**Rectangular indoor mobile robot chassis**

**Who it is for**
- University labs, schools and small automation shops buy it from our catalogue and mount their own arm, rack or instruments on it.
- Today they build a base first and lose months before their own work starts.

**What it must do**
- Carry 60 kg, with the load's centre up to 250 mm above the top.
- Take our existing equipment frames: four M5 screws on a 288 mm square.
- Drive at 0.8 m/s and run 5 hours on a charge.
- Find its own way to a charger and refill overnight, within 8 hours.
- See obstacles at shin height over at least 240 degrees, with the load mounted.
- Climb a 1:12 access ramp fully loaded, on damp tile.
- Keep every driven wheel pulling over floor dips of 8 mm.
- Stop from full speed, fully loaded, within 0.5 m of pressing an emergency button, with no software involved.

**Size and mass**
- At most 350 mm wide, 550 mm long and 360 mm high, everything included.
- Turns on the spot in a 700 mm aisle.
- At most 40 kg, so that two people can lift it.

**Environment and safety**
- Indoors, dusty, floors wet-mopped.
- No voltage above 60 V DC.

**Service**
- Users reach the computers with hand tools, without taking the body apart.
- Mounted equipment gets power, data and a way to trigger the stop.

**Making and cost**
- 300 a year.
- Works cost below 3,500 dollars.
- We are a sheet-metal shop with a small machine room. There is no budget for moulds or press dies, and two fitters do all the assembly.

The designer's answer:

I start with the ramp, because it sizes the drive. I allow 32 kg for the robot, so 92 kg climbs. The slope takes 92 × 9.81 × 0.083 = 75 N and rolling at 2% another 18 N, 93 N in all. On damp tile, with friction 0.4, the driven wheels must carry at least 233 N between them. That load has to be there whatever the floor does.

The 700 mm aisle settles where the driven wheels go. With two driven wheels at the front and castors behind, a 460 mm body swings its rear corners through a circle of about 810 mm. With the axle near mid-length, 6 mm ahead of centre, the circle is 560 mm. So I put one driven wheel on each side in the middle and a castor at each corner, and steer by the difference in speed.

For the drive I compare a planetary gearmotor with a gearless hub motor. A gearmotor of this torque is about 130 mm long. Two in line with their tyres take 337 of the 350 mm allowed, with no room for wheel covers or for a battery between them. The hub motor sits inside its 144 mm tyre. The ramp asks 93 / 2 × 0.072 = 3.3 N m of each wheel, and the motor gives 5 N m rated and 9 peak. At 640 degrees a second the tyre runs 0.8 m/s. I buy the wound stator, magnet ring and tyre, and turn an aluminium hub and cover around them. A casting would save metal, but 600 hubs a year don't pay for a die that we have no budget for anyway.

**Keeping two driven wheels on a bad floor**

Six wheels fixed to one frame leave a driven wheel hanging over any dip, so the driven wheels are sprung. A trailing arm is the simple answer, but the motor's torque reacts through it. With a 100 mm arm, 3.3 N m changes the wheel load by 33 N, up or down with the direction of travel. Vertical guides don't do that. Each motor shaft is clamped in a milled aluminium carrier that slides 25 mm on two hardened 12 mm rods. On a level floor it stands 11 mm above its lower stop, so a wheel can follow a dip that deep.

The tyre's middle overhangs the rods by 44 mm. Plain bushes 40 mm apart with friction 0.2 would take 0.2 × 2 × 44 / 40 = 44% of the spring force, so I use ball bushes. At the top of the travel the wheel carries 189 N, and scrubbing on a dry floor adds 132 N sideways at the ground, 85 mm below the bushes. That gives (189 × 44 + 132 × 85) / 80 + 132 / 4 = 277 N a bush, against 410 N allowed.

The spring is 2.6 mm wire, 26 mm outside, 12 coils, about 3 N/mm. At ride height it gives 91 N. With some 26 N for the wheel, motor and carrier, two wheels grip to 94 N on damp tile, which leaves nothing over the 93 N needed. Ten millimetres more preload gives 121 N a side and 118 N of grip. Left there on an empty robot, the springs push up 242 N against about 263 N of sprung weight, and the castors barely touch. So the preload is adjustable: an M8 screw moves the spring's seat over eight turns, and a nut ends the range before the springs can lift the robot.

The castors are bought, rated 40 kg each. If the load sits on the centre line and the body rocks on two of them, each carries (902 − 2 × 117) / 2 = 334 N, or 34 kg.

**A frame 3 mm thick between wheel and carrier**

Only 6 mm lies between the carrier and the motor's cover. A frame of 20 mm aluminium profile would need no welding. With it the body would still fit the width limit at 341 mm, but it would push the wheel's overhang from 44 to 61 mm and leave the fitters a pile of corner brackets. A 3 mm S235 side frame fits the gap. Two of them stand on a 3 mm base plate, located by tabs and welded, and fold over at the top into rails. Laser and press brake make nearly all of the frame and body with no tool of their own, which is what the volume and the cost aim ask for. In return, bends get reliefs, holes beside bends are drilled after folding, and most of the frame's threads are tapped after welding. Both drive modules use the same pieces, one turned half round.

The battery stands between the drives, in a 64 mm box that fits the 72 mm between the two cradles. Ten lithium-ion cells in series give 37 V, 42 V at full charge, well under 60 V.

**A slot right across the front**

A scanner on top would take load space and look into the legs of the customer's rack. I set the lidar in a slot 42.5 mm high across the front, with no corner posts. The slot's back wall runs out at 45 degrees to the sides and leaves 270 degrees clear. A depth camera looks out through a dark acrylic window below.

The price is that the front of the deck hangs over the slot. Two folded channels under the deck carry it to the rails. With the load centred 30 mm ahead of the axle, each front M5 point takes 207 N, 76 mm beyond the rail's end. That is 15.7 N m on a section modulus of about 1,780 mm³, or 9 MPa.

The body is welded from 1.5 mm sheet around the 3 mm deck, ground and coated white. A moulded cover would be lighter, but there is no money for the mould. Six M4 screws under the hatch hold it, in floating nuts that take up welding error. The hatch comes off with four screws and leaves 198 × 300 mm clear, and the tray of computers, 176 mm wide, lifts out through it. The preload screws are reached through holes in the same tray.

**Leads, stop and assembly**

Motor leads leave through the hollow shafts, rise through trimmed notches in the base and arch freely back to the driver, so the suspension can move. Leads for the stop button, main switch, and charge and network sockets end on a separate rear panel, which is screwed on after the body is lowered and its leads to the power board are plugged in.

The stop loop runs through the payload socket and then both contacts of the button. One contact cuts the motor supply. The other drops relays that short the motor phases, so the motors brake themselves.

The frame is welded and coated first. Castors, drive modules and the boxed battery go on from below. Sensors, power board and tray follow from above, then the body, rear panel and hatch.

**Against the brief**

- Payload 60 kg on the 288 mm M5 square: met by the sums above, if its centre lies on the centre line and within 30 mm of the axle. The square's own centre is 28 mm behind the axle, so the existing frames must be checked for loads further back. Sideways, with the load's centre 250 mm up, the castors swivelled inward and the springs screwed down, the upper castors lift at a slope of (902 × 100 − 147 × 201) / (902 × 415) = 0.16, or 9 degrees; the ramp is 4.8.
- 0.8 m/s: met, 640 × π / 180 × 0.072 = 0.80 m/s.
- 5 hours: 370 Wh at an estimated 70 W, without the wheel brakes' coils and mounted equipment, is 5.3 hours. To be tested.
- Finding the charger: an infrared receiver guides the robot back until two charging strips at its rear touch. To be tested.
- Overnight charge: 3 A less about 1.2 A for the electronics refills 10 Ah in some 5.5 hours, plus the taper. To be tested.
- View: met, 270 degrees. It is blind behind, so the computer holds it to 0.3 m/s when it backs. A pressure-sensitive edge across the rear, clear of the charger, must open the stop loop when it touches someone; how far it has to yield while the robot stops must be worked out.
- Ramp on damp tile: met on torque. Grip is met only with the springs screwed down for the load.
- Dips: met, 11 mm. A hump over 14 mm puts the wheel on its upper stop, outside my bush sum; the load there must be worked out.
- Stop: estimated at 0.3 m on a level floor. To be tested, also for pitching forward under a high load, above all down the ramp. On the ramp it is missed: the motors only slow the robot to a creep. With the load 30 mm ahead, it pitches over the front castors at a braking force of (902 × 124 − 294 × 143) / (902 × 415) = 0.19 of its weight. The shorted motors reach (75 − 18) × 0.8 / 0.3 / 902 = 0.17, and rolling and the wheel brakes asked for below add at least (18 + 75) / 902 = 0.10, so the relays need resistors that keep the sum under 0.19.
- Size: met in length and height, 307 × 488.5 × 321 mm with the button, the deck pins and the wheels hanging. Width is missed when castors on both sides swivel outward: 2 × (124 + 23.5 + 32) = 359 mm. They must move in by at least 4.5 mm a side; sideways tipping then starts at 0.156. Turning circle 560 mm. The wheel brakes and rear edge will add to this and must stay within the size limits and the aisle.
- Mass: met, 32 of 40 kg; the wheel brakes and rear edge must fit in the rest.
- Voltage: met, 42 V.
- Dust and mop water: to be tested. The wheel openings in the base plate aren't sealed, and need covers if splashes reach the electronics.
- Service: met with hex keys, though a rack mounted over the hatch must come off first; buyers have yet to be asked about that.
- Payload connection: met, one socket with power, CAN and the stop loop.
- Cost: not costed; it must be, against the 3,500 dollars, before release. Tool-free sheet parts, repeated drive modules and bought castors and motor cores serve it.
- 300 a year with two fitters: not shown. Their hours on the first robots must be timed.

Some weak spots remain. There is no parking brake: unpowered on a ramp, the loaded robot creeps at an estimated 0.3 m/s, so it mustn't be parked there. Each driven wheel needs a spring-applied brake, held off by the stop loop, of at least 75 / 2 × 0.072 = 2.7 N m; its place and its torque for stopping downhill have to be worked out. On damp tile grip leaves 118 + 18 − 75 = 61 N to stop with downhill, which takes 92 × 0.8² / (2 × 61) = 0.48 m before any delay, so the computer slows the robot to 0.6 m/s as soon as the inertial unit reads 2 degrees nose down. From there it takes 92 × 0.6² / (2 × 61) = 0.27 m. But that leans on software, which the brief bars, so this stop stays open: a longer preload range for more grip must be worked out, with its load on the bushes, the earlier tipping that it brings and a way to keep it from lifting the empty robot. Coils and mounted equipment that draw over 370 / 5 − 70 = 4 W in all take a larger battery, and with an hour for the taper one over 7 × 1.8 = 12.6 Ah won't refill in 8 hours unless the charger gives more than 3 A. At the full 5 N m the winding may reach 165 °C, close to its class H limit, so it must be measured and the driver set to cut the current by the thermistor. The hatch takes only 15 kg. The battery comes out downward, so the robot has to be raised to change it. A welded steel stand for this, not in the model that follows, comes in the box. With the load off, two people set the robot's castors, wheels turned toward the middle, in two troughs across the stand, 70 mm wide, 15 mm deep and closed at the ends, so it can't roll away. The troughs are 250 mm off the floor and 220 mm apart. That lets the battery box down between them, 202 mm long, and out sideways under the tyres, where 239 mm is free for its 148 mm with pack and plug. The stand's feet are 400 mm apart each way and the deck is then 556 mm up, so a push there tips it at 200 / 556 = 0.36 of the robot's weight, or some 110 N.

Still open, and not in the model that follows:
- Wheel brakes, relay resistors, rear edge, castors set further in and the longer preload range: no release without them.

design.py (build123d, millimetres) builds the pieces and their assembly, and ends with product, the parts list, where each made piece names the folder of its shop programs. Its other words: bodies: what moves as one, the first standing still; joins: how the copies of a body hold; joints: a tree, each at 0 in the pose drawn; holds_by: the pair that keeps a setting, or hand, or load; flexible: thin and springy; stops: copies that meet at the end of a range; couples: gears, screws, belts and cables; rolls: how it runs on the floor; springs: their two ends; cables: drawn only; order: each copy with the way it comes from, and how far; show: about six seconds of the product at work; along: threaded on before the wire is fixed; carries: the load of its use; yearly: how many are made in a year; spec: the ratings, loads, sizes and flows of such a product; drives: what moves each axis; tools: tool points with their payload. Part 1 of 3:

FILE: design.py
"""Rectangular mobile robot chassis: a sheet-steel indoor base on two sprung hub motors and four castors.

The front is -y and the robot's left is +x. It is drawn with the springs fully extended, so the drive tyres hang
SAG below the castors; set down on a floor it sinks by SAG and stands on all six wheels.
"""
import math
from functools import cache

from build123d import *


SIDES = (1, -1)  # left, right
SKIN, SHEET, PLATE, HEAVY = 1.5, 2, 3, 4  # gauges of shell, brackets, frame and cradles
CLEAR = {2.5: 2.9, 3: 3.4, 4: 4.5, 5: 5.5, 6: 6.6}  # ISO 273 clearance holes
WIDE = {3: 4, 4: 5.5, 5: 6.6, 6: 7.6}  # where bends or welds lie between hole and thread
SUNK = {3: 6.72, 4: 8.96, 5: 11.2, 6: 13.44}  # ISO 10642 countersinks
CLINCH = {3: (4.2, 6.3, 1.5), 4: (5.4, 7.9, 2), 5: (6.4, 8.7, 2)}  # self-clinching nuts: hole, body and height
NUT_HOLE = {d: nut[0] for d, nut in CLINCH.items()}
FLOATING_NUT = (7.4, 11.2, 3.3)  # the same for an M4 whose thread floats 0.4 each way
PITCH, TAP_ROOM = {2.5: 0.45, 3: 0.5, 4: 0.7, 5: 0.8, 6: 1, 8: 1.25}, 3  # blind holes are drilled so many pitches past their thread


def both(*points):
    """The points, each with its mirror image across the robot's middle."""
    return [(side * x, *rest) for x, *rest in points for side in SIDES]


def grid(x, y, about=0):
    return both((x, about - y), (x, about + y))


# Shell
WIDTH, LENGTH, HEIGHT, SKIRT_Z = 307, 460, 317, 101
SIDE_X, END_Y = WIDTH / 2, LENGTH / 2
INNER_X, INNER_Y = SIDE_X - SKIN, END_Y - SKIN
CORNER_R, CHIN_R = 4, 17
SEAM_X, CHIN_SEAM_Y = SIDE_X - 18, END_Y - CHIN_R - 1  # butt welds, ground flush
SLOT_Z, ROOF_Z = 189, 231.5
NOSE_X, NOSE_Y = 34.5, -140
WING_Y = NOSE_Y + INNER_X - NOSE_X  # wings at 45 degrees leave the lidar its 270
SLOT_LIP = 8  # floor and roof run on behind the slot's back
LIDAR_Y, LIDAR_HOLE = -180, 51
WINDOW_W, WINDOW_H, WINDOW_Z = 69, 26, 127
WINDOW_PLAY, PANE_R = 0.6, 0.5
WINDOW_RIM, WINDOW_BACK, WINDOW_R = 5, 2.5, 3  # bonding rim
GRILLE_Z, GRILLE_R = 210, 14
GRILLE_HOLE, GRILLE_PITCH = 1.5, 3  # webs as wide as the sheet is thick
SPEAKER_SCREWS = grid(14, 14)
LUG_PINS, LUG_SPACER = grid(138, 116), (8, 4.3, 8)  # the shell stands on the rails alone; these pins only steady it sideways
LUG_LEG, LUG_W, LUG_Z, LUG_GROMMET = 24, 24, 111, (12, 8, 16)

# Service panel on the rear wall, over the dock's top; behind it lie the fuses and the power board's rear plugs
SERVICE_W, SERVICE_H, SERVICE_Z, SERVICE_LAP, SERVICE_R = 174, 120, 240, 12, 6
SERVICE_Y = END_Y + SKIN
SERVICE_SCREWS = grid((SERVICE_W - SERVICE_LAP) / 2, (SERVICE_H - SERVICE_LAP) / 2, SERVICE_Z)
STOP_AT, STOP_HOLE, STOP_PROUD = (0, SERVICE_Y, 245), 16.2, 27  # the whole head stands out, for a flat hand or a foot
SWITCH_AT, SWITCH_HOLE = (-52, SERVICE_Y, 218), 20
ANTENNA_AT, ANTENNA_HOLE, ANTENNA, ANTENNA_STUD = (-52, SERVICE_Y, 274), 12.2, (24, 12), (12, 10)  # hole and nut pass the lead's SMA plug
STOP_TABS, STOP_DEPTH, SWITCH_TAB, SWITCH_DEPTH, ROCKER_SWING = (8.8, 13.3), 34, 3.5, 22, 20
LAN_AT, LAN_HOLE, LAN_SOCKET, LAN_SCREWS = (50, END_Y, 268), (16, 14), (21, 17, 30), both((13.75, 0))  # RJ45
CHARGE_AT, CHARGE_HOLE, CHARGE_THREAD, CHARGE_BORE = (50, END_Y, 218), 16.2, (16, 11.5), 13.2  # GX16
CHARGE_FLANGE, CHARGE_BACK, CHARGE_DEPTH = (19, 2.5), 7.5, 12
CHARGE_PINS = [(p.position.X, p.position.Y) for p in PolarLocations(3.8, 3, 30)]

# Deck
DECK_Z = HEIGHT - PLATE
LEDGE_Z = DECK_Z - PLATE
HATCH_W, HATCH_L, HATCH_Y, HATCH_R, HATCH_GAP = 238, 328, 50, 3, 0.5
HATCH_SCREWS = grid(111.5, 156.5, HATCH_Y)
PAYLOAD_NUTS = grid(90, 56.5, 123.5)
DECK_PINS = both((145, -161), (145, 194))
PIN_D, PIN_H, PIN_HEAD, PIN_HEAD_H = 5, 4, 9, 2
DECK_NUTS = both((144, -122), (144, 166))  # they carry the rated load, astride the drive axle, and those in the hatch fittings to 15 kg
PORT_W, PORT_L, PORT_Y = 36, 17, 215.5
PORT_SCREWS, PORT_FLANGE, PORT_DEPTH = both((26, 205)), 6, 22  # under the hatch
PORT_CUP, PORT_RIM = (PORT_W - 4, PORT_L - 4, 9.5), 2 * PLATE - 0.5
LEDGE_X, STIFFENER_X, STIFFENER_H, STIFFENER_LIP, STIFFENER_Y = 99, 138, 30, 19, 224
FRONT_LEDGE, REAR_LEDGE, LEDGE_H = (-130, -102), (198, 228), 22
SHELL_SCREWS = both((107, -32), (107, 90), (107, 158))  # under the hatch

# Frame
BASE_Z = 104
FLOOR_Z = BASE_Z + PLATE
BASE_PLAY = 1
FRAME_X = 89
FRAME_OUTLINE = [(-205, FLOOR_Z), (215, FLOOR_Z), (215, 280), (196, 303), (-46, 303), (-70, 280), (-70, 182), (-110, 182), (-205, 132)]
FRAME_RAILS, RAIL_X = [(-46, 58), (76, 171)], 116  # they leave room for the tips of the payload's screws
FRAME_WINDOWS = [(8, 270, 84, 44), (135, 270, 100, 44)]
FRAME_TABS, TAB_L, TAB_PLAY = (-150, 150), 20, 0.4
REST_X, REST_W, REST_TAB, REST_SCREW_X = 76, 20, 12, 81  # shelf and tray lie on these

# Castors
CASTOR_X, CASTOR_Y, TRAIL = 124, 173, 23.5
CASTOR_D, CASTOR_W, CASTOR_AXLE_Z = 64, 27, 43
CASTOR_PLATE, CASTOR_HOLES = (54, 78, 5), grid(18.5, 31)
MOUNT_X, MOUNT_L, MOUNT_T = (FRAME_X + PLATE, 150.5), 80, 6  # welded to base and side frame
RACE_D, RACE_Z, KING_PIN = 54, 87.5, 10
HOOD_D, HOOD_WALL, HOOD_BROW, HOOD_SLOPE = 50, 3.3, 81, 47.5
FORK_W, FORK_GAP, FORK_FROM, FORK_TO, FORK_Z = 36, 27.6, 5, 43, 33
AXLE_PIN, AXLE_HEAD, AXLE_L = 8, 9, 50

# Hub motor, along its axle from the tyre's inner face
AXLE_Y, TYRE_X, TYRE_D, TYRE_W, TYRE_CROWN = -6, 98, 144, 38.5, 5.8
AXLE_Z = TYRE_D / 2
SAG = CASTOR_AXLE_Z - CASTOR_D / 2
HUB_D, HUB_FACE_D, HUB_L = 106, 90, 48.5
HUB_BORE, HUB_FLOOR = 93, 40
RECESS_D, RECESS_BOSS, RECESS_DEPTH = 84, 44, 5  # in the hub's floor, for the end turns
HUB_RELIEF_D, HUB_RELIEF = 21, 0.7
COVER_T, LIP_D, LIP_T = 4, 116, 1.2
SPIGOT_H, BOSS_D, BOSS_H, COVER_BORE = 2, 42, 8.5, 25
COVER_PCD, COVER_SCREWS, COVER_THREAD = 99.5, 6, 8
OUTER_BEARING, INNER_BEARING = (12, 24, 6), (17, 35, 10)  # 6901 and 6003
SHAFT_D, SHAFT_FLAT, SHAFT_END, SHAFT_SHOULDER = 16, 6.5, -38, -10
COLLAR_D, COLLAR_END, SHAFT_BORE, LEAD_SLOT, SLOT_W = 21, 26, 8.5, (10, 25), 9
STATOR_D, STATOR_BORE, YOKE_D, SHOE_D, STACK, SPIDER_T = 82, 52, 59, 78.6, 32, 8.5
STACK_Z = HUB_FLOOR - STACK
SLOTS, TOOTH_W, COIL_W, COIL_END = 18, 5, 10, 3.3  # 26 turns a coil, in star
POLES, AIR_GAP, MAGNET_T = 20, 0.5, 2
HALL, HALL_R, HALL_LEGS = (1.5, 4, 3), 40.1, (0.4, 3)  # the Hall sensors face the magnets from notches in the stack's end
HALL_FROM, HALL_STEP, HALL_MARGIN = -50, 60, 6  # in the mouth of every third slot, one for each phase
ENCODER_D, ENCODER_L, LEAD_R, LEAD_Z = 46, 5, 23.6, 21
BOND, PRESS, SLIP, STATOR_PRESS, RING_FIT = 0.1, 0.02, 0.02, 0.04, 0.01  # glue line and fits, on the diameter
END_FLOAT = 0.2  # the cover's bearing locates the wheel; the hub's floats on the shaft
LEAD_IN = 0.5

# Suspension, about the axle
TRAVEL = 25
GUIDE_X, GUIDE_Y, GUIDE_D, GUIDE_PLAY, GUIDE_THREAD = 73, 36, 12, 0.02, 13
CARRIER_W, CARRIER_L, CARRIER_Z, CARRIER_TOP = 30, 100, 50, 120
CLAMP_L, CLAMP_T, CLAMP_GAP, CLAMP_THREAD = 42, 8, 1.5, 13
CLAMP_SCREWS, NOTCH_L = grid(7, 14), CLAMP_L + 2  # tightened to 3 N m, with thread lock
BUSH_D, BUSH_L, BUSH_GROOVES = 21, 30, (23, 1.3, 20)  # LM12UU ball bushes, which the overhung wheel can't cock; span, width and root of their grooves
BUSH_SEAT = BUSH_D + BOND  # they are bonded while they stand on the guides, and so lie in line
BUSH_SPACER = (20, 18, CARRIER_TOP - CARRIER_Z - 2 * BUSH_L)
RING_D, RING_T, RING_GRIP = 25, 5, 0.6
BLOCK_Z, BLOCK_H, BLOCK_SOCKET, BLOCK_SCREW_Y, BLOCK_THREAD = 193, 16, 6, 18, 12
STOP_SLEEVE = (RING_D, GUIDE_D + 0.2, BLOCK_Z - (CARRIER_TOP + TRAVEL + RING_T))  # backs the bump stop
SEAT_FLATS, SEAT_T, SEAT_D, SEAT_L = 30, 6, 20.4, 12
POCKET_D, POCKET_Z = 27, 86
SPRING_D, SPRING_WIRE, SPRING_COILS, SPRING_FREE = 26, 2.6, 12, 120
SPRING_L = BLOCK_Z - SEAT_T - POCKET_Z
# With its seat at the top a spring gives 91 N on the floor. The seat is screwed down two turns for each 5 kg that is mounted,
# to 121 N at the end nut, where the springs still can't lift the empty robot off its castors.
PRELOAD_D, PRELOAD_L, PRELOAD_RANGE, END_NUT = 8, 35, 10, (13, 6.8, 2.4)
PRELOAD_SOCKET, PRELOAD_KEY = 13.3, 8  # for the screw's head, and the way for its key from the hatch
PRELOAD_AT = both((GUIDE_X, AXLE_Y))
CRADLE_HALF, CRADLE_RETURN, KEY_HOLE = 76.5, 53, 5.5
CRADLE_SCREWS = [(x, y) for x in (48, 74) for y in (-61, 61)]
WELL_X, WELL_Y, WHEEL_WELL_Y, LEAD_NOTCH, WELL_R = 55, 53, 75, (41, 12), 4
TRIM_DEPTH, TRIM_WALL = 6, 1.2

# Under the base
CRADLE_X, CRADLE_Z = (36, 86), 41
GUARD_X, GUARD_HALF, GUARD_Z = 151, 79, 44
GUARD_HOLES, GUARD_HOLE_Z = {90.5: 3.4, 73.5: 2.5}, 53.5
GUARD_TAB, GUARD_TAB_L = (100, 134), 20
GUARD_SCREWS = [(x, y) for x in (108, 126) for y in (-91, 91)]
BOX_W, BOX_Z, BOX_FRONT, BOX_REAR = 64, 48, -84, 75.5
BOX_Y = (BOX_FRONT + BOX_REAR) / 2
BOX_INSIDE = BOX_REAR - BOX_FRONT - 2 * SHEET
BOX_WING_W, BOX_WING_Z = 80, 57
BOX_TOP, BOX_FLANGE, BOX_PLAY = 122, 21, 1  # its sides rise through the base, between the pack and the cut edge
BOX_SCREWS = grid(23, 92, BOX_Y)

# Battery, which comes out downward in its box, and the strap over it
PACK, PAD, PAD_R, PAD_SQUEEZE = (53, 148, 133), (24, 40, 5), 3, 1.5
PAD_Y, END_PAD_Z, SIDE_PAD_Z = 45, 78, 100
OUTLET_AT, OUTLET, OUTLET_PLUG = (20, 50, PACK[2]), (7, 14), (10, 22, 9)  # one plug for both poles, beside the strap
PAD_FITTED = PAD[2] - PAD_SQUEEZE
PACK_Z = BOX_Z + SHEET + PAD_FITTED
STRAP_Z = PACK_Z + PACK[2] + PAD_FITTED
STRAP_W, STRAP_SCREW_X, POST_FOOT, POST_TOP = 25, 6, 18, 178
STRAP_LEVELS = (150, 170)  # for the 10 Ah pack, and the 20 Ah pack of 59 x 148 x 153, which has foam tape in place of the side pads

# Electronics
TRAY_X, TRAY_FLANGE = FRAME_X - 1, 18
SHELF_Z, SHELF_Y, SHELF_RESTS = 152, (104, 200), (118, 186)
TRAY_Z, TRAY_Y, TRAY_RESTS = 224, (-62, 158), (30, 146)
SHELF_SCREWS, TRAY_SCREWS = [both(*[(REST_SCREW_X, y) for y in rests]) for rests in (SHELF_RESTS, TRAY_RESTS)]
RESTS = [(y, z - SHEET) for z, rests in ((SHELF_Z, SHELF_RESTS), (TRAY_Z, TRAY_RESTS)) for y in rests]
TIE_Y, TIE_FOOT, TIE_LOOP, LEAD_SPLIT = 90, 12, 4.6, 3
GROMMETS, GROMMET = both((40, 34)), (25, 19, 31)  # hole, bore, flange
SADDLES, SADDLE_HOLE, SADDLE, SADDLE_WALL = [(43, 10), (-44, 58)], 4.8, (22, 29, 6), 1.5
STANDOFF_L, STANDOFF_D = 10, 4.2
BOARD, BOARD_Y, BOARD_HOLE = (150, 90, 1.6), 153, 3.2
BOARD_Z = SHELF_Z - SHEET + STANDOFF_L
BOARD_SCREWS = [(x, y) for x in (-70, 0, 70) for y in (-40, 40)]
BOARD_PLUGS = {"battery": (20, -37), "driver": (-21, -37), "left brake": (52, -38), "right brake": (-52, -38), "lidar": (38.5, -39),
               "router": (-38.5, -39), "computer": (-38.5, -31), "application": (-38.5, -23), "computer CAN": (-38.5, -15),
               "driver CAN": (-57, 36), "switch": (-43, 36), "infrared": (-27, 36), "stop": (-14, 36), "payload": (15, 36), "strips": (34, 36), "charge": (50, 36)}
DRIVER, DRIVER_Y, DRIVER_SCREWS = (124, 90, 30), 151, grid(69, 30)
COMPUTER, COMPUTER_Y, COMPUTER_SCREWS = (136, 84, 46), 108, grid(75, 20)
ROUTER, ROUTER_Y, ROUTER_SCREWS = (100, 56, 24), -30, both((56, 0))
APP, APP_Y, APP_SCREWS = (116, 72, 1.6), -22, grid(53, 30)
APP_BRACKET, APP_FEET = (130, 76, 34, 19), grid(77, 26)
APP_Z = TRAY_Z + APP_BRACKET[2] - SHEET + STANDOFF_L
IMU, IMU_Y, IMU_SCREWS = (36, 36, 18), -128, both((24, 0))
LIDAR_FOOT, LIDAR_SCREWS = (50, 50, 35), grid(16, 13)
LIDAR_BRACKET, LIDAR_FEET = (68, 40, 44, 20), grid(46, 11)
LIDAR_Z = FLOOR_Z + LIDAR_BRACKET[2]
CAMERA, CAMERA_Y, CAMERA_SCREWS = (62, 20, 24), -205, both((20, 0))
CAMERA_BRACKET, CAMERA_FEET = (92, 20, 32), both((39, -12))
EAR_T, EAR_W = 2, 13
SPEAKER = (34, 34, 12)
DOCK, DOCK_Y, DOCK_SCREWS, DOCK_THREAD = (92, 17, 65), 213, both((39, 7)), 11
STRIP, STRIP_LEVELS, STRIP_SCREW_X, STRIP_SUNK = (70, 12, 3), (17, 37), 25, 2
DOCK_R, DOCK_PLAY = 3, 0.4
SPACER_D, SPACER_HOLE, WASHER_T, TERMINAL_T = 6, 6.2, 0.5, 0.8  # spacers keep the contact's clamp off the plastic
EYE, EYE_Z, EYE_SCREW_X = (30, 10), 54, 21
LIDAR_D, LIDAR_TOP = 37, 226

# Plugs (nose width, nose height), one kind for each job, and the sockets of the bought units (plug, place on the unit, way out)
PLUGS = {"Power plug": (14, 7), "Motor plug": (15, 5), "Signal plug": (9, 8.5), "CAN plug": (7, 9), "Supply plug": (5, 10), "Network plug": (11.7, 8), "USB plug": (12, 4.5),
         "Speaker plug": (6, 3.5), "Antenna plug": (6, 6)}
PLUG_NOSE, PLUG_GRIP = 6, 8
FORE, AFT, UP, DOWN, LEFT, RIGHT = (0, -1, 0), (0, 1, 0), (0, 0, 1), (0, 0, -1), (1, 0, 0), (-1, 0, 0)
SOCKETS = {
    "Motor driver": {"left motor": ("Motor plug", (52, -45, 15), FORE), "right motor": ("Motor plug", (-52, -45, 15), FORE), "power": ("Power plug", (-21, -45, 15), FORE),
                     "left encoder": ("Signal plug", (36, -45, 15), FORE), "right encoder": ("Signal plug", (-36, -45, 15), FORE), "CAN": ("CAN plug", (-55, 45, 15), AFT)},
    "Computer": {"power": ("Supply plug", (-45, -42, 14), FORE), "CAN": ("CAN plug", (-39.5, -42, 28), FORE), "camera": ("USB plug", (45, -42, 14), FORE),
                 "inertial": ("USB plug", (35, -42, 28), FORE), "network": ("Network plug", (4, -42, 12), FORE)},
    "Router": {"power": ("Supply plug", (-40, 28, 12), AFT), "application": ("Network plug", (-12, 28, 12), AFT), "computer": ("Network plug", (4, 28, 12), AFT),
               "service": ("Network plug", (20, 28, 12), AFT), "lidar": ("Network plug", (40, 28, 12), AFT), "antenna": ("Antenna plug", (-26, 28, 12), AFT)},
    "Application board": {"power": ("Supply plug", (-34.5, 36, 9), AFT), "network": ("Network plug", (-12, 36, 8), AFT), "speaker": ("Speaker plug", (0, -36, 8), FORE)},
    "Lidar": {"power": ("Supply plug", (11, 25, 14), AFT), "network": ("Network plug", (-11, 25, 14), AFT)},
    "Depth camera": {"USB": ("USB plug", (31, -10, 0), LEFT)},
    "Inertial unit": {"USB": ("USB plug", (0, 8, 18), UP)},
}
UNITS = {"Motor driver": Pos(0, DRIVER_Y, FLOOR_Z), "Computer": Pos(0, COMPUTER_Y, TRAY_Z), "Router": Pos(0, ROUTER_Y, TRAY_Z), "Application board": Pos(0, APP_Y, APP_Z),
         "Lidar": Pos(0, LIDAR_Y, LIDAR_Z), "Depth camera": Pos(0, CAMERA_Y, WINDOW_Z), "Inertial unit": Pos(0, IMU_Y, FLOOR_Z)}

STANDING, HANGING = (Align.CENTER, Align.CENTER, Align.MIN), (Align.CENTER, Align.CENTER, Align.MAX)
MODULES = [Pos(0, AXLE_Y) * Rot(0, 0, turn) for turn in (0, 180)]  # left and right drive, built of the same pieces
MOTORS = [module * Pos(TYRE_X, 0, AXLE_Z) * Rot(0, 90, 0) for module in MODULES]
CASTORS = [Pos(x, y) * Rot(0, 0, 180 * (y > 0)) for x, y in grid(CASTOR_X, CASTOR_Y)]  # each wheel trails toward the middle
POSTS = [Pos(0, BOX_Y) * Rot(0, 0, turn) * Pos(0, BOX_INSIDE / 2 + PLATE, FLOOR_Z) for turn in (0, 180)]
TRAY_NUTS = [(x, y + at) for screws, at in ((COMPUTER_SCREWS, COMPUTER_Y), (ROUTER_SCREWS, ROUTER_Y), (APP_FEET, APP_Y)) for x, y in screws]


def facing(point, way):
    """A place at the point whose z is the way."""
    return Plane(point, x_dir=(0, 1, 0) if way[0] else (1, 0, 0), z_dir=way).location


def on_top(points, z):
    return [Pos(x, y, z) for x, y in points]


def from_below(points, z):
    return [facing((x, y, z), DOWN) for x, y in points]


def spots(places, points):
    """Where the points of each placed unit lie in the robot's plan."""
    return [tuple((place * Pos(p)).position)[:2] for place in places for p in points]


def shifted(points, y):
    return [(px, py + y) for px, py in points]


def folded(t, *corners, r=None):
    """Section of sheet t thick: one face runs through the corners and the metal lies to its left. Bends have the inside radius r, or t."""
    face = [Vector(c) for c in corners]
    lefts = [(b - a).normalized().rotate(Axis.Z, 90) for a, b in zip(face, face[1:])]
    middle = [p + (m + n) * (t / 2 / (1 + m.dot(n))) for p, m, n in zip(face, lefts[:1] + lefts, lefts + lefts[-1:])]
    with BuildSketch() as section:
        with BuildLine():
            FilletPolyline(*middle, radius=(r or t) + t / 2)
        trace(line_width=t)
    return section.sketch


def half_section(*corners):
    """The section (radius, z) of a round piece, to revolve about z."""
    with BuildSketch(Plane.XZ) as section:
        Polygon(*corners, align=None)
    return section.sketch


def tap_drill(d):
    return d - PITCH[d]


def blind_thread(d, depth):
    """What drill and tap take out of a blind hole that opens along z."""
    with BuildPart() as hole:
        Cylinder(d / 2, depth, align=HANGING)
        Cylinder(tap_drill(d) / 2, depth + TAP_ROOM * PITCH[d], align=HANGING)
    return hole.part


def shell_plan(chin=False, play=0):
    """The plan inside the shell's walls; below the slot it has the chin's round corners."""
    with BuildSketch() as plan:
        Rectangle(2 * (INNER_X - play), 2 * (INNER_Y - play))
        fillet(plan.vertices().group_by(Axis.Y)[-1], CORNER_R - SKIN)
        if chin:
            fillet(plan.vertices().group_by(Axis.Y)[0], CHIN_R - SKIN - play)
    return plan.sketch


def slot_plan(chin=False):
    with BuildSketch() as plan:
        Polygon((-INNER_X, -INNER_Y), (INNER_X, -INNER_Y), (INNER_X, WING_Y + SLOT_LIP), (NOSE_X - SLOT_LIP / 4, NOSE_Y + 3 * SLOT_LIP / 4),
                (SLOT_LIP / 4 - NOSE_X, NOSE_Y + 3 * SLOT_LIP / 4), (-INNER_X, WING_Y + SLOT_LIP), align=None)
        if chin:
            fillet(plan.vertices().group_by(Axis.Y)[0], CHIN_R - SKIN)
    return plan.sketch


def hat(width, height, foot):
    half = width / 2
    return Plane.XZ * folded(SHEET, (half + foot, SHEET), (half, SHEET), (half, height), (-half, height), (-half, SHEET), (-half - foot, SHEET))


def plug_nose(kind, grip=0):
    """Section of a plug's nose, with the rib that keys it; the coaxial one is round."""
    w, h = PLUGS[kind]
    with BuildSketch() as nose:
        if w == h:
            Circle((w - grip) / 2)
        else:
            Rectangle(w - grip, h - grip)
            with Locations((0, h / 2)):
                Rectangle(w / 3, 2)
    return nose.sketch


def outlet_nose(grip=0):
    """Section of the battery's plug; two cut corners let it in one way only."""
    with BuildSketch() as nose:
        Rectangle(OUTLET[0] - grip, OUTLET[1] - grip)
        chamfer(nose.vertices().group_by(Axis.Y)[-1], 2)
    return nose.sketch


def sockets(unit):
    return [facing(point, way) * plug_nose(kind, PRESS) for kind, point, way in SOCKETS[unit].values()]


# ---------------------------------------------------------------- frame

def make_base_plate():
    with BuildPart() as base:
        extrude(shell_plan(chin=True, play=BASE_PLAY), PLATE)
        with BuildSketch():
            with Locations((0, BOX_Y)):
                RectangleRounded(BOX_W + BOX_PLAY, BOX_INSIDE, 1.5)
            for inner, half in ((FRAME_X + PLATE, WHEEL_WELL_Y), (WELL_X, WELL_Y), LEAD_NOTCH):  # wheel, carrier and motor leads
                with Locations(*both((WIDTH / 2, AXLE_Y))):
                    RectangleRounded(WIDTH - 2 * inner, 2 * half, WELL_R)
            with Locations(*both(*[(FRAME_X + PLATE / 2, y) for y in FRAME_TABS])):
                Rectangle(PLATE + TAB_PLAY, TAB_L + TAB_PLAY)
        extrude(amount=PLATE, mode=Mode.SUBTRACT)
        holes = [(WIDE[6], spots(CASTORS, CASTOR_HOLES)), (WIDE[5], spots(MODULES, CRADLE_SCREWS)), (4, LUG_PINS), (CLEAR[4], shifted(DOCK_SCREWS, DOCK_Y)),
                 (NUT_HOLE[5], BOX_SCREWS), (NUT_HOLE[4], spots(MODULES, GUARD_SCREWS)),
                 (3, shifted(DRIVER_SCREWS, DRIVER_Y) + shifted(IMU_SCREWS, IMU_Y) + shifted(LIDAR_FEET, LIDAR_Y) + shifted(CAMERA_FEET, CAMERA_Y))]
        for d, points in holes:
            with Locations(*points):
                Hole(d / 2)
    return base.part


@cache
def make_left_frame():
    """A beam along the base that rises into three uprights, with folded rails on top."""
    rail_root = FRAME_OUTLINE[3][1]
    with BuildPart() as frame:
        with BuildSketch(Plane.YZ.offset(FRAME_X)):
            Polygon(*FRAME_OUTLINE, align=None)
            with Locations(*[(y, FLOOR_Z) for y in FRAME_TABS]):
                Rectangle(TAB_L, 2 * PLATE - 0.6)
            for y, z, length, height in FRAME_WINDOWS:
                with Locations((y, z)):
                    RectangleRounded(length, height, 10, mode=Mode.SUBTRACT)
            with Locations(*[(AXLE_Y + side * BLOCK_SCREW_Y, BLOCK_Z + BLOCK_H / 2) for side in SIDES]):
                Circle(WIDE[6] / 2, mode=Mode.SUBTRACT)
            with Locations(*[(y, z - PLATE / 2) for y, z in RESTS]):
                Rectangle(REST_TAB + TAB_PLAY, PLATE + TAB_PLAY, mode=Mode.SUBTRACT)
        extrude(amount=PLATE)
        for start, end in FRAME_RAILS:
            extrude(Plane.XZ.offset(-start) * folded(PLATE, (RAIL_X, LEDGE_Z), (FRAME_X, LEDGE_Z), (FRAME_X, rail_root)), end - start, dir=AFT)
        with Locations(*[(x, y, LEDGE_Z) for x, y in SHELL_SCREWS[::2]]):
            Hole(FLOATING_NUT[0] / 2, 2 * PLATE)
    return frame.part


def make_right_frame():
    with BuildPart() as frame:
        add(mirror(make_left_frame(), Plane.YZ, mode=Mode.PRIVATE))
    return frame.part


def make_rest():
    """Its tab is plug-welded in a slot of the side frame; the origin is at its thread."""
    with BuildPart() as rest:
        with BuildSketch():
            with Locations((REST_X - REST_SCREW_X, 0)):
                Rectangle(FRAME_X - REST_X, REST_W, align=(Align.MIN, Align.CENTER))
                Rectangle(FRAME_X + PLATE - 0.6 - REST_X, REST_TAB, align=(Align.MIN, Align.CENTER))
            Circle(3 / 2, mode=Mode.SUBTRACT)
        extrude(amount=-PLATE)
    return rest.part


def make_castor_mount():
    """Takes a castor's knocks into the side frame, and gives its bolts their thread."""
    with BuildPart() as mount:
        with BuildSketch():
            with Locations((sum(MOUNT_X) / 2 - CASTOR_X, 0)):
                Rectangle(MOUNT_X[1] - MOUNT_X[0], MOUNT_L)
            with Locations(*CASTOR_HOLES):
                Circle(6 / 2, mode=Mode.SUBTRACT)
        extrude(amount=MOUNT_T)
    return mount.part


def make_wheel_guard():
    start, end = GUARD_TAB
    root = BASE_Z - 2 * SHEET - 2
    with BuildPart() as guard:
        extrude(Plane.XY.offset(GUARD_Z) * folded(SHEET, (CRADLE_X[0], -GUARD_HALF), (GUARD_X, -GUARD_HALF), (GUARD_X, GUARD_HALF), (CRADLE_X[0], GUARD_HALF)), BASE_Z - GUARD_Z, dir=UP)
        with Locations(((start + end) / 2, 0, root)):  # bend reliefs beside the tabs
            Box(end - start + 2 * SHEET, LENGTH, BASE_Z, align=STANDING, mode=Mode.SUBTRACT)
        wall = GUARD_HALF - SHEET
        extrude(Plane.YZ.offset(start) * folded(SHEET, (GUARD_HALF + GUARD_TAB_L, BASE_Z), (wall, BASE_Z), (wall, root)), end - start, dir=LEFT)
        extrude(Plane.YZ.offset(start) * folded(SHEET, (-wall, root), (-wall, BASE_Z), (-GUARD_HALF - GUARD_TAB_L, BASE_Z)), end - start, dir=LEFT)
        with Locations(*[(x, y, BASE_Z) for x, y in GUARD_SCREWS]):
            Hole(WIDE[4] / 2)
        for x, d in GUARD_HOLES.items():
            with Locations(facing((x, 0, GUARD_HOLE_Z), FORE)):
                Hole(d / 2)
    return guard.part


def make_battery_box():
    half, floor = BOX_W / 2, BOX_W / 2 - 2 * SHEET - 1
    with BuildPart() as box:
        extrude(Plane.YZ * folded(SHEET, (BOX_FRONT - BOX_FLANGE, BASE_Z - SHEET), (BOX_FRONT, BASE_Z - SHEET), (BOX_FRONT, BOX_Z), (BOX_REAR, BOX_Z),
                                  (BOX_REAR, BASE_Z - SHEET), (BOX_REAR + BOX_FLANGE, BASE_Z - SHEET)), half, both=True)
        with Locations(*both((floor + half, BOX_Y, BOX_Z))):  # corner reliefs
            Box(BOX_W, LENGTH, 2 * SHEET + 1, align=STANDING, mode=Mode.SUBTRACT)
        with Locations((0, BOX_Y, 0)):
            add(extrude(Plane.XZ * folded(SHEET, (-half, BOX_TOP), (-half, BOX_Z), (half, BOX_Z), (half, BOX_TOP)), BOX_INSIDE / 2 - SHEET - 1, both=True, mode=Mode.PRIVATE))
        with Locations((0, BOX_REAR - SHEET / 2, BOX_WING_Z)):  # wings close the gaps to the guards
            Box(BOX_WING_W, SHEET, BASE_Z - 3 * SHEET - BOX_WING_Z, align=STANDING)
        with Locations(*[(x, y, BASE_Z) for x, y in BOX_SCREWS]):
            Hole(WIDE[5] / 2)
    return box.part


def make_strap_post():
    with BuildPart() as post:
        extrude(Plane.YZ * folded(PLATE, (-PLATE, POST_TOP - FLOOR_Z), (-PLATE, 0), (POST_FOOT, 0)), STRAP_W / 2, both=True)
        with Locations(*[facing(p, AFT) for z in STRAP_LEVELS for p in both((STRAP_SCREW_X, 0, z - FLOOR_Z))]):
            Hole(3 / 2)
    return post.part


def make_battery_strap():
    half, drop = BOX_INSIDE / 2 + PLATE, STRAP_Z - STRAP_LEVELS[0]
    with BuildPart() as strap:
        extrude(Plane.YZ * folded(SHEET, (-half, -drop - 8), (-half, 0), (half, 0), (half, -drop - 8)), STRAP_W / 2, both=True)
        with Locations(*[facing(p, AFT) for p in both((STRAP_SCREW_X, 0, -drop))]):
            Hole(WIDE[3] / 2)
    return strap.part


def make_battery_pad():
    with BuildPart() as pad:
        with BuildSketch():
            RectangleRounded(*PAD[:2], PAD_R)
        extrude(amount=PAD[2])
    return pad.part


def make_shelf():
    with BuildPart() as shelf:
        with BuildSketch():
            with Locations((0, sum(SHELF_Y) / 2)):
                RectangleRounded(2 * TRAY_X, SHELF_Y[1] - SHELF_Y[0], 3)
            with Locations(*both((TRAY_X, TRAY_RESTS[1]))):  # it passes the tray's rests
                RectangleRounded(2 * (TRAY_X - REST_X + 1), REST_W + 6, 3, mode=Mode.SUBTRACT)
        extrude(amount=-SHEET)
        with Locations(*shifted(BOARD_SCREWS, BOARD_Y)):
            Hole(STANDOFF_D / 2)
        with Locations(*SHELF_SCREWS):
            Hole(WIDE[3] / 2)
    return shelf.part


def make_tray():
    """Lifts out through the hatch with its units."""
    section = folded(SHEET, (-TRAY_X, TRAY_FLANGE), (-TRAY_X, -SHEET), (TRAY_X, -SHEET), (TRAY_X, TRAY_FLANGE))
    with BuildPart() as tray:
        extrude(Plane.XZ.offset(-TRAY_Y[0]) * section, TRAY_Y[1] - TRAY_Y[0], dir=AFT)
        for d, points in ((GROMMET[0], GROMMETS), (SADDLE_HOLE, SADDLES), (NUT_HOLE[3], TRAY_NUTS), (WIDE[3], TRAY_SCREWS), (PRELOAD_KEY, PRELOAD_AT)):
            with Locations(*points):
                Hole(d / 2)
    return tray.part


def make_application_bracket():
    width, length, height, foot = APP_BRACKET
    with BuildPart() as bracket:
        extrude(hat(width, height, foot), length / 2, both=True)
        with Locations(*APP_FEET):
            Hole(WIDE[3] / 2)
        with Locations(*APP_SCREWS):
            Hole(STANDOFF_D / 2)
        with Locations(*shifted(PRELOAD_AT, -APP_Y)):
            Hole(PRELOAD_KEY / 2)
    return bracket.part


def make_lidar_bracket():
    width, length, height, foot = LIDAR_BRACKET
    with BuildPart() as bracket:
        extrude(hat(width, height, foot), length / 2, both=True)
        with Locations(*LIDAR_FEET):
            Hole(WIDE[3] / 2)
        with Locations(*LIDAR_SCREWS):
            Hole(CLEAR[3] / 2)
    return bracket.part


def make_camera_bracket():
    width, foot, height = CAMERA_BRACKET
    with BuildPart() as bracket:
        extrude(Plane.YZ * folded(SHEET, (-foot, 0), (SHEET, 0), (SHEET, height)), width / 2, both=True)
        with Locations(*CAMERA_FEET):
            Hole(CLEAR[3] / 2)
        with Locations(*[facing((x, 0, WINDOW_Z - FLOOR_Z + z), AFT) for x, z in CAMERA_SCREWS]):
            Hole(CLEAR[3] / 2)
    return bracket.part


def make_dock_block():
    """Insulates the charging strips and holds the infrared receiver."""
    width, depth, height = DOCK
    with BuildPart() as block:
        with BuildSketch(Plane.XZ):
            with Locations((0, height / 2)):
                RectangleRounded(width, height, DOCK_R)
            with Locations((0, EYE_Z)):
                SlotOverall(EYE[0] + DOCK_PLAY, EYE[1] + DOCK_PLAY, mode=Mode.SUBTRACT)
            with Locations(*both(*[(STRIP_SCREW_X, z) for z in STRIP_LEVELS])):
                Circle(SPACER_HOLE / 2, mode=Mode.SUBTRACT)
        extrude(amount=-depth)
        with BuildSketch(Plane.XZ.offset(-depth)):
            with Locations(*[(0, z) for z in STRIP_LEVELS]):
                SlotOverall(STRIP[0] + DOCK_PLAY, STRIP[1] + DOCK_PLAY)
        extrude(amount=STRIP_SUNK, mode=Mode.SUBTRACT)
        with Locations(*[facing(p, FORE) for p in both((EYE_SCREW_X, 0, EYE_Z))]):
            add(blind_thread(3, DOCK_THREAD), mode=Mode.SUBTRACT)
        with Locations(*from_below(DOCK_SCREWS, 0)):
            add(blind_thread(4, DOCK_THREAD), mode=Mode.SUBTRACT)
    return block.part


def make_charging_strip():
    with BuildPart() as strip:
        with BuildSketch():
            SlotOverall(*STRIP[:2])
        extrude(amount=STRIP[2])
        with Locations(*both((STRIP_SCREW_X, 0, STRIP[2]))):
            CounterSinkHole(CLEAR[3] / 2, SUNK[3] / 2, counter_sink_angle=90)
    return strip.part


def make_power_board():
    with BuildPart() as board:
        with BuildSketch():
            Rectangle(*BOARD[:2])
            with Locations(*BOARD_SCREWS):
                Circle(BOARD_HOLE / 2, mode=Mode.SUBTRACT)
        extrude(amount=BOARD[2])
    return board.part


# ---------------------------------------------------------------- shell

@cache
def make_left_panel():
    with BuildPart() as panel:
        extrude(Plane.XY.offset(SKIRT_Z) * folded(SKIN, (SIDE_X, -INNER_Y), (SIDE_X, END_Y), (SEAM_X, END_Y), r=CORNER_R - SKIN), HEIGHT - SKIRT_Z, dir=UP)
        with BuildSketch(Plane.YZ.offset(INNER_X)):  # the slot, and the room for the lower band's corner
            Polygon((-END_Y, SKIRT_Z), (-CHIN_SEAM_Y, SKIRT_Z), (-CHIN_SEAM_Y, SLOT_Z), (WING_Y, SLOT_Z), (WING_Y, ROOF_Z), (-END_Y, ROOF_Z), align=None)
        extrude(amount=SKIN, mode=Mode.SUBTRACT)
    return panel.part


def make_right_panel():
    with BuildPart() as panel:
        add(mirror(make_left_panel(), Plane.YZ, mode=Mode.PRIVATE))
    return panel.part


def make_upper_band():
    with BuildPart() as band:
        with BuildSketch(Plane.XZ.offset(INNER_Y)):
            with Locations((0, (ROOF_Z + HEIGHT) / 2)):
                Rectangle(WIDTH, HEIGHT - ROOF_Z)
        extrude(amount=SKIN)
    return band.part


def make_lower_band():
    with BuildPart() as band:
        extrude(Plane.XY.offset(SKIRT_Z) * folded(SKIN, (-SIDE_X, -CHIN_SEAM_Y), (-SIDE_X, -END_Y), (SIDE_X, -END_Y), (SIDE_X, -CHIN_SEAM_Y), r=CHIN_R - SKIN), SLOT_Z - SKIRT_Z, dir=UP)
        with Locations((0, -END_Y, WINDOW_Z)):
            Box(WINDOW_W, 4 * SKIN, WINDOW_H, mode=Mode.SUBTRACT)
    return band.part


def make_rear_panel():
    with BuildPart() as panel:
        with BuildSketch(Plane.XZ.offset(-END_Y)):
            with Locations((0, (SKIRT_Z + HEIGHT) / 2)):
                Rectangle(2 * SEAM_X, HEIGHT - SKIRT_Z)
            with Locations((0, FLOOR_Z)):  # open below, so that the shell lowers over the dock block
                RectangleRounded(DOCK[0] + 2, 2 * DOCK[2] + 2, 4, mode=Mode.SUBTRACT)
            with Locations((0, SERVICE_Z)):
                RectangleRounded(SERVICE_W - 2 * SERVICE_LAP, SERVICE_H - 2 * SERVICE_LAP, SERVICE_R, mode=Mode.SUBTRACT)
            with Locations(*SERVICE_SCREWS):
                Circle(NUT_HOLE[3] / 2, mode=Mode.SUBTRACT)
        extrude(amount=SKIN)
    return panel.part


def make_service_panel():
    """Goes on after the shell, once its leads are plugged in through the opening behind it."""
    with BuildPart() as panel:
        with BuildSketch(Plane.XZ.offset(-SERVICE_Y)):
            with Locations((0, SERVICE_Z)):
                RectangleRounded(SERVICE_W, SERVICE_H, SERVICE_R)
            with Locations(*SERVICE_SCREWS):
                Circle(WIDE[3] / 2, mode=Mode.SUBTRACT)
            for at, d in ((STOP_AT, STOP_HOLE), (SWITCH_AT, SWITCH_HOLE), (ANTENNA_AT, ANTENNA_HOLE), (CHARGE_AT, CHARGE_HOLE)):
                with Locations(at[::2]):
                    Circle(d / 2, mode=Mode.SUBTRACT)
            with Locations(LAN_AT[::2]):
                RectangleRounded(*LAN_HOLE, 1, mode=Mode.SUBTRACT)
                with Locations(*LAN_SCREWS):
                    Circle(CLEAR[3] / 2, mode=Mode.SUBTRACT)
        extrude(amount=SKIN)
    return panel.part


def make_slot_floor():
    with BuildPart() as floor:
        extrude(slot_plan(chin=True), SKIN, dir=UP)
        with Locations((0, LIDAR_Y)):
            Hole(LIDAR_HOLE / 2)
    return floor.part


def make_slot_roof():
    with BuildPart() as roof:
        extrude(slot_plan(), SKIN, dir=UP)
    return roof.part


def make_slot_back():
    rows = range(-4, 5)
    with BuildPart() as back:
        extrude(Plane.XY.offset(SLOT_Z) * folded(SKIN, (-INNER_X, WING_Y), (-NOSE_X, NOSE_Y), (NOSE_X, NOSE_Y), (INNER_X, WING_Y)), ROOF_Z - SLOT_Z, dir=UP)
        with BuildSketch(Plane(facing((0, NOSE_Y, GRILLE_Z), FORE))):
            with Locations(*[(i * GRILLE_PITCH, j * GRILLE_PITCH) for i in rows for j in rows if math.hypot(i, j) * GRILLE_PITCH < GRILLE_R]):
                Circle(GRILLE_HOLE / 2)
            with Locations(*SPEAKER_SCREWS):
                Circle(CLEAR[2.5] / 2)
        extrude(amount=-SKIN, mode=Mode.SUBTRACT)
    return back.part


def make_deck():
    with BuildPart() as deck:
        extrude(shell_plan(), PLATE)
        with BuildSketch():
            with Locations((0, HATCH_Y)):
                RectangleRounded(HATCH_W + 2 * HATCH_GAP, HATCH_L + 2 * HATCH_GAP, HATCH_R + HATCH_GAP)
            with Locations((0, PORT_Y)):
                Rectangle(PORT_W, PORT_L)
            with Locations(*DECK_PINS):
                Circle(PIN_D / 2 + 0.1)
            with Locations(*DECK_NUTS):
                Circle(NUT_HOLE[5] / 2)
        extrude(amount=PLATE, mode=Mode.SUBTRACT)
    return deck.part


def make_hatch():
    with BuildPart() as hatch:
        with BuildSketch():
            with Locations((0, HATCH_Y)):
                RectangleRounded(HATCH_W, HATCH_L, HATCH_R)
            with Locations((0, PORT_Y)):
                Rectangle(PORT_W, PORT_L, mode=Mode.SUBTRACT)
            with Locations(*PAYLOAD_NUTS):
                Circle(NUT_HOLE[5] / 2, mode=Mode.SUBTRACT)
        extrude(amount=PLATE)
        with Locations(*[(x, y, PLATE) for x, y in HATCH_SCREWS]):
            CounterSinkHole(CLEAR[3] / 2, SUNK[3] / 2, counter_sink_angle=90)
    return hatch.part


@cache
def make_left_stiffener():
    """A channel under the deck: it carries the hatch's edge and runs out over the slot."""
    with BuildPart() as stiffener:
        extrude(Plane.XZ * folded(PLATE, (STIFFENER_X - STIFFENER_LIP, -STIFFENER_H), (STIFFENER_X, -STIFFENER_H), (STIFFENER_X, 0), (LEDGE_X, 0)), STIFFENER_Y, both=True)
        with Locations(*SHELL_SCREWS[::2]):
            CounterSinkHole(CLEAR[4] / 2, SUNK[4] / 2, counter_sink_angle=90)
        with Locations(*HATCH_SCREWS[::2]):
            Hole(3 / 2)
    return stiffener.part


def make_right_stiffener():
    with BuildPart() as stiffener:
        add(mirror(make_left_stiffener(), Plane.YZ, mode=Mode.PRIVATE))
    return stiffener.part


def make_front_ledge():
    with BuildPart() as ledge:
        extrude(Plane.YZ * folded(PLATE, (FRONT_LEDGE[1], 0), (FRONT_LEDGE[0], 0), (FRONT_LEDGE[0], -LEDGE_H)), LEDGE_X - 0.5, both=True)
    return ledge.part


def make_rear_ledge():
    with BuildPart() as ledge:
        with BuildSketch():
            with Locations((0, sum(REAR_LEDGE) / 2)):
                Rectangle(2 * LEDGE_X - 1, REAR_LEDGE[1] - REAR_LEDGE[0])
            with Locations((0, PORT_Y)):
                Rectangle(PORT_W, PORT_L, mode=Mode.SUBTRACT)
        extrude(amount=-PLATE)
        with Locations(*PORT_SCREWS):
            CounterSinkHole(CLEAR[3] / 2, SUNK[3] / 2, counter_sink_angle=90)
    return ledge.part


def make_shell_lug():
    wall = INNER_X - LUG_PINS[0][0]
    with BuildPart() as lug:
        extrude(Plane.XZ * folded(SHEET, (wall - LUG_LEG, 0), (wall, 0), (wall, LUG_LEG)), LUG_W / 2, both=True)
        Hole(LUG_GROMMET[0] / 2)
    return lug.part


def make_deck_pin():
    with BuildPart() as pin:
        Cylinder(PIN_HEAD / 2, PIN_HEAD_H, align=HANGING)
        Cylinder(PIN_D / 2, PLATE + PIN_H, align=STANDING)
        chamfer(pin.edges().group_by(Axis.Z)[-1], LEAD_IN)
    return pin.part


def make_window():
    with BuildPart() as window:
        with BuildSketch():
            RectangleRounded(WINDOW_W + 2 * WINDOW_RIM, WINDOW_H + 2 * WINDOW_RIM, WINDOW_R)
        extrude(amount=-WINDOW_BACK)
        with BuildSketch():
            RectangleRounded(WINDOW_W - WINDOW_PLAY, WINDOW_H - WINDOW_PLAY, PANE_R)
        extrude(amount=SKIN)
    return window.part


# ---------------------------------------------------------------- suspension

def make_cradle():
    half = CRADLE_HALF
    with BuildPart() as cradle:
        extrude(Plane.YZ.offset(CRADLE_X[0]) * folded(HEAVY, (-CRADLE_RETURN, BASE_Z), (-half, BASE_Z), (-half, CRADLE_Z), (half, CRADLE_Z), (half, BASE_Z), (CRADLE_RETURN, BASE_Z)),
                CRADLE_X[1] - CRADLE_X[0], dir=LEFT)
        with Locations(*[facing((GUIDE_X, side * GUIDE_Y, CRADLE_Z), DOWN) for side in SIDES]):
            CounterSinkHole(6 / 2, SUNK[5] / 2, counter_sink_angle=90)
        with Locations(*[(x, y, BASE_Z) for x, y in CRADLE_SCREWS]):
            Hole(NUT_HOLE[5] / 2, HEAVY)
        with Locations(*[(GUIDE_X + x, y, CRADLE_Z) for x, y in CLAMP_SCREWS]):  # a key reaches the clamp's screws
            Hole(KEY_HOLE / 2, 2 * HEAVY)
    return cradle.part


GUIDE_Z = CRADLE_Z + HEAVY
GUIDE_L = BLOCK_Z + BLOCK_SOCKET - GUIDE_Z


def make_guide():
    with BuildPart() as guide:
        Cylinder((GUIDE_D - GUIDE_PLAY) / 2, GUIDE_L, align=STANDING)
        chamfer(guide.edges().filter_by(GeomType.CIRCLE), LEAD_IN)
        with Locations(facing((0, 0, 0), DOWN), facing((0, 0, GUIDE_L), UP)):
            add(blind_thread(5, GUIDE_THREAD), mode=Mode.SUBTRACT)
    return guide.part


CLAMP_FACE = CLAMP_GAP - SHAFT_FLAT  # the carrier's face over the clamp, from the axle


def make_carrier():
    """Runs on the guides; the motor's shaft lies in the groove about its origin, and the spring stands in the pocket over it."""
    bottom, top = CARRIER_Z - AXLE_Z, CARRIER_TOP - AXLE_Z
    with BuildPart() as carrier:
        with BuildSketch(Plane.YZ):
            with Locations((0, (bottom + top) / 2)):
                Rectangle(CARRIER_L, top - bottom)
            with Locations((0, CLAMP_FACE + bottom)):
                Rectangle(NOTCH_L, -2 * bottom, mode=Mode.SUBTRACT)
            with Locations((0, -SHAFT_D / 2)):
                SlotCenterToCenter(SHAFT_D, SHAFT_D, rotation=90, mode=Mode.SUBTRACT)
        extrude(amount=CARRIER_W / 2, both=True)
        with Locations((0, GUIDE_Y), (0, -GUIDE_Y)):
            Hole(BUSH_SEAT / 2)
        with Locations((0, 0, top)):
            Hole(POCKET_D / 2, CARRIER_TOP - POCKET_Z)
        levels = carrier.edges().filter_by(GeomType.CIRCLE).group_by(Axis.Z)
        chamfer(levels[0] + levels[-1], LEAD_IN)
        with Locations(*from_below(CLAMP_SCREWS, CLAMP_FACE)):
            add(blind_thread(5, CLAMP_THREAD), mode=Mode.SUBTRACT)
    return carrier.part

def make_shaft_clamp():
    with BuildPart() as clamp:
        with BuildSketch():
            RectangleRounded(CARRIER_W, CLAMP_L, 4)
            with Locations(*CLAMP_SCREWS):
                Circle(CLEAR[5] / 2, mode=Mode.SUBTRACT)
        extrude(amount=-CLAMP_T)
    return clamp.part


BLOCK_FACE = FRAME_X - GUIDE_X  # the face that is screwed to the side frame


def make_top_block():
    with BuildPart() as block:
        Box(2 * BLOCK_FACE, CARRIER_L, BLOCK_H, align=STANDING)
        with Locations(*[facing((0, side * GUIDE_Y, 0), DOWN) for side in SIDES]):
            CounterBoreHole(CLEAR[5] / 2, GUIDE_D / 2, BLOCK_SOCKET)
        with Locations(facing((0, 0, 0), DOWN)):  # the spring holds the preload screw's head up in here
            CounterBoreHole(PRELOAD_KEY / 2, PRELOAD_SOCKET / 2, PRELOAD_D)
        chamfer(block.edges().filter_by(GeomType.CIRCLE).group_by(Axis.Z)[0], LEAD_IN)
        with Locations(*[facing((BLOCK_FACE, side * BLOCK_SCREW_Y, BLOCK_H / 2), LEFT) for side in SIDES]):
            add(blind_thread(6, BLOCK_THREAD), mode=Mode.SUBTRACT)
    return block.part


def make_spring_seat():
    """A nut on the preload screw that centres the spring; one flat runs along the side frame and keeps it from turning."""
    with BuildPart() as seat:
        with BuildSketch():
            RegularPolygon(SEAT_FLATS / 2, 6, major_radius=False)
        extrude(amount=-SEAT_T)
        Cylinder(SEAT_D / 2, SEAT_L, align=HANGING)
        chamfer(seat.edges().group_by(Axis.Z)[0], 1)
        Hole(PRELOAD_D / 2)
    return seat.part


def make_stop_sleeve():
    return make_sleeve(*STOP_SLEEVE)


def make_bush_spacer():
    return make_sleeve(*BUSH_SPACER)


def make_stop_ring():
    with BuildPart() as ring:
        Cylinder(RING_D / 2, RING_T, align=STANDING)
        Hole((GUIDE_D - RING_GRIP) / 2)
    return ring.part


def make_spring():
    with BuildPart() as spring:
        Cylinder(SPRING_D / 2, SPRING_L, align=STANDING)
        Hole(SPRING_D / 2 - SPRING_WIRE)
    return spring.part


def make_bush():
    span, width, root = BUSH_GROOVES
    with BuildPart() as bush:
        Cylinder(BUSH_D / 2, BUSH_L, align=STANDING)
        chamfer(bush.edges().filter_by(GeomType.CIRCLE), 0.4)
        with Locations(*[(0, 0, (BUSH_L + side * (span - width)) / 2) for side in SIDES]):
            Cylinder(BUSH_D, width, mode=Mode.SUBTRACT)
            Cylinder(root / 2, width)
        with Locations((0, 0, 0), (0, 0, BUSH_L)):  # the wiping seals lie a little inside
            Cylinder(8.7, 1.2, mode=Mode.SUBTRACT)
        Hole((GUIDE_D + 2 * GUIDE_PLAY) / 2)
    return bush.part


# ---------------------------------------------------------------- hub motor

OUTER_SEAT = HUB_FLOOR + OUTER_BEARING[2]
INNER_SEAT = BOSS_H - INNER_BEARING[2]
OUTER_SEAT_R, INNER_SEAT_R = (OUTER_BEARING[1] - RING_FIT) / 2, (INNER_BEARING[1] - PRESS) / 2  # N7 and P7, with retaining compound: the outer rings turn under the load
HUB_INSIDE = [(HUB_BORE / 2 + LEAD_IN, 0), (HUB_BORE / 2, LEAD_IN), (HUB_BORE / 2, HUB_FLOOR),
              (OUTER_SEAT_R + LEAD_IN, HUB_FLOOR), (OUTER_SEAT_R, HUB_FLOOR + LEAD_IN), (OUTER_SEAT_R, OUTER_SEAT),
              (HUB_RELIEF_D / 2, OUTER_SEAT), (HUB_RELIEF_D / 2, OUTER_SEAT + HUB_RELIEF), (0, OUTER_SEAT + HUB_RELIEF)]
HUB_OUTSIDE = [(HUB_D / 2 - LEAD_IN, 0), (HUB_D / 2, LEAD_IN), (HUB_D / 2, TYRE_W), (HUB_FACE_D / 2, HUB_L)]
COVER_INSIDE = [(INNER_SEAT_R + LEAD_IN, BOSS_H), (INNER_SEAT_R, BOSS_H - LEAD_IN), (INNER_SEAT_R, INNER_SEAT), (COVER_BORE / 2, INNER_SEAT), (COVER_BORE / 2, -COVER_T)]
SPIGOT_D = HUB_BORE - 0.04
COVER_HOLES = [(p.position.X, p.position.Y) for p in PolarLocations(COVER_PCD / 2, COVER_SCREWS)]
COVER_OUTSIDE = [(BOSS_D / 2 - LEAD_IN, BOSS_H), (BOSS_D / 2, BOSS_H - LEAD_IN), (BOSS_D / 2, SPIGOT_H), (SPIGOT_D / 2 - LEAD_IN, SPIGOT_H), (SPIGOT_D / 2, SPIGOT_H - LEAD_IN), (SPIGOT_D / 2, 0),
                 (HUB_D / 2, 0), (HUB_D / 2, LIP_T - COVER_T), (LIP_D / 2, LIP_T - COVER_T), (LIP_D / 2, -COVER_T)]
SHAFT_STEPS = [(SHAFT_D, SHAFT_END, SHAFT_SHOULDER), (INNER_BEARING[0] + RING_FIT, SHAFT_SHOULDER, BOSS_H), (COLLAR_D, BOSS_H, COLLAR_END),
               (SHAFT_D + STATOR_PRESS, COLLAR_END, HUB_FLOOR - END_FLOAT), (OUTER_BEARING[0] - SLIP, HUB_FLOOR - END_FLOAT, OUTER_SEAT)]


def make_hub():
    with BuildPart() as hub:
        revolve(half_section(*HUB_INSIDE, (0, HUB_L), *HUB_OUTSIDE[::-1]), Axis.Z)
        with BuildSketch(Plane.XY.offset(HUB_FLOOR)):
            Circle(RECESS_D / 2)
            Circle(RECESS_BOSS / 2, mode=Mode.SUBTRACT)
        extrude(amount=RECESS_DEPTH, mode=Mode.SUBTRACT)
        with Locations(*from_below(COVER_HOLES, 0)):
            add(blind_thread(3, COVER_THREAD), mode=Mode.SUBTRACT)
    return hub.part


def make_motor_cover():
    with BuildPart() as cover:
        revolve(half_section(*COVER_INSIDE, *COVER_OUTSIDE[::-1]), Axis.Z)
        with Locations(*from_below(COVER_HOLES, -COVER_T)):
            CounterSinkHole(CLEAR[3] / 2, SUNK[3] / 2, counter_sink_angle=90)
    return cover.part


def make_motor_shaft():
    with BuildPart() as shaft:
        for d, start, end in SHAFT_STEPS:
            with Locations((0, 0, start)):
                Cylinder(d / 2, end - start, align=STANDING)
        ends = shaft.edges().filter_by(GeomType.CIRCLE).group_by(Axis.Z)
        chamfer(ends[0] + ends[-1], LEAD_IN)
        for _, start, end in (SHAFT_STEPS[0], SHAFT_STEPS[3]):  # flats for the clamp and the stator
            with Locations((SHAFT_FLAT + SHAFT_D / 2, 0, start)):
                Box(SHAFT_D, SHAFT_D, end - start, align=STANDING, mode=Mode.SUBTRACT)
        with Locations((0, 0, SHAFT_END)):  # the leads' way out
            Cylinder(SHAFT_BORE / 2, sum(LEAD_SLOT) / 2 - SHAFT_END, align=STANDING, mode=Mode.SUBTRACT)
            Cone(SHAFT_BORE / 2 + LEAD_IN, SHAFT_BORE / 2, LEAD_IN, align=STANDING, mode=Mode.SUBTRACT)
        with BuildSketch(Plane.YZ.offset(-SLOT_W / 2)):
            with Locations((0, sum(LEAD_SLOT) / 2)):
                SlotOverall(LEAD_SLOT[1] - LEAD_SLOT[0], SLOT_W, rotation=90)
        extrude(amount=COLLAR_D, mode=Mode.SUBTRACT)
    return shaft.part


def make_tyre():
    edge = TYRE_D / 2 - TYRE_CROWN
    with BuildPart() as tyre:
        with BuildSketch(Plane.XZ):
            with BuildLine():
                Polyline((edge, 0), ((HUB_D + BOND) / 2, 0), ((HUB_D + BOND) / 2, TYRE_W), (edge, TYRE_W))
                ThreePointArc((edge, TYRE_W), (TYRE_D / 2, TYRE_W / 2), (edge, 0))
            make_face()
        revolve(axis=Axis.Z)
    return tyre.part


def make_stator():
    with BuildPart() as stator:
        with BuildSketch(Plane.XY.offset(STACK_Z)):
            Circle(STATOR_D / 2)
            Circle(SHOE_D / 2, mode=Mode.SUBTRACT)
            with PolarLocations(STATOR_D / 2, SLOTS, 180 / SLOTS):
                Rectangle(6, 2, mode=Mode.SUBTRACT)
            with PolarLocations((YOKE_D + SHOE_D) / 4, SLOTS):
                Rectangle((SHOE_D - YOKE_D) / 2 + 1, TOOTH_W)
            Circle(YOKE_D / 2)
            Circle(STATOR_BORE / 2, mode=Mode.SUBTRACT)
        extrude(amount=STACK)
        with BuildSketch(Plane.XY.offset(STACK_Z)):  # notches for the Hall sensors
            with PolarLocations(HALL_R, 3, HALL_FROM, 3 * HALL_STEP):
                Rectangle(2 * HALL[0], HALL[1])
        extrude(amount=HALL[2], mode=Mode.SUBTRACT)
        with BuildSketch(Plane.XY.offset(COLLAR_END)):  # spider, with a D bore
            Circle(STATOR_BORE / 2 + 1)
            with PolarLocations(19, 6):
                Circle(4.5, mode=Mode.SUBTRACT)
            Circle(SHAFT_D / 2, mode=Mode.SUBTRACT)
            with Locations((SHAFT_FLAT + 1.5, 0)):
                Rectangle(3, SHAFT_D - 4)
        extrude(amount=SPIDER_T)
    return stator.part
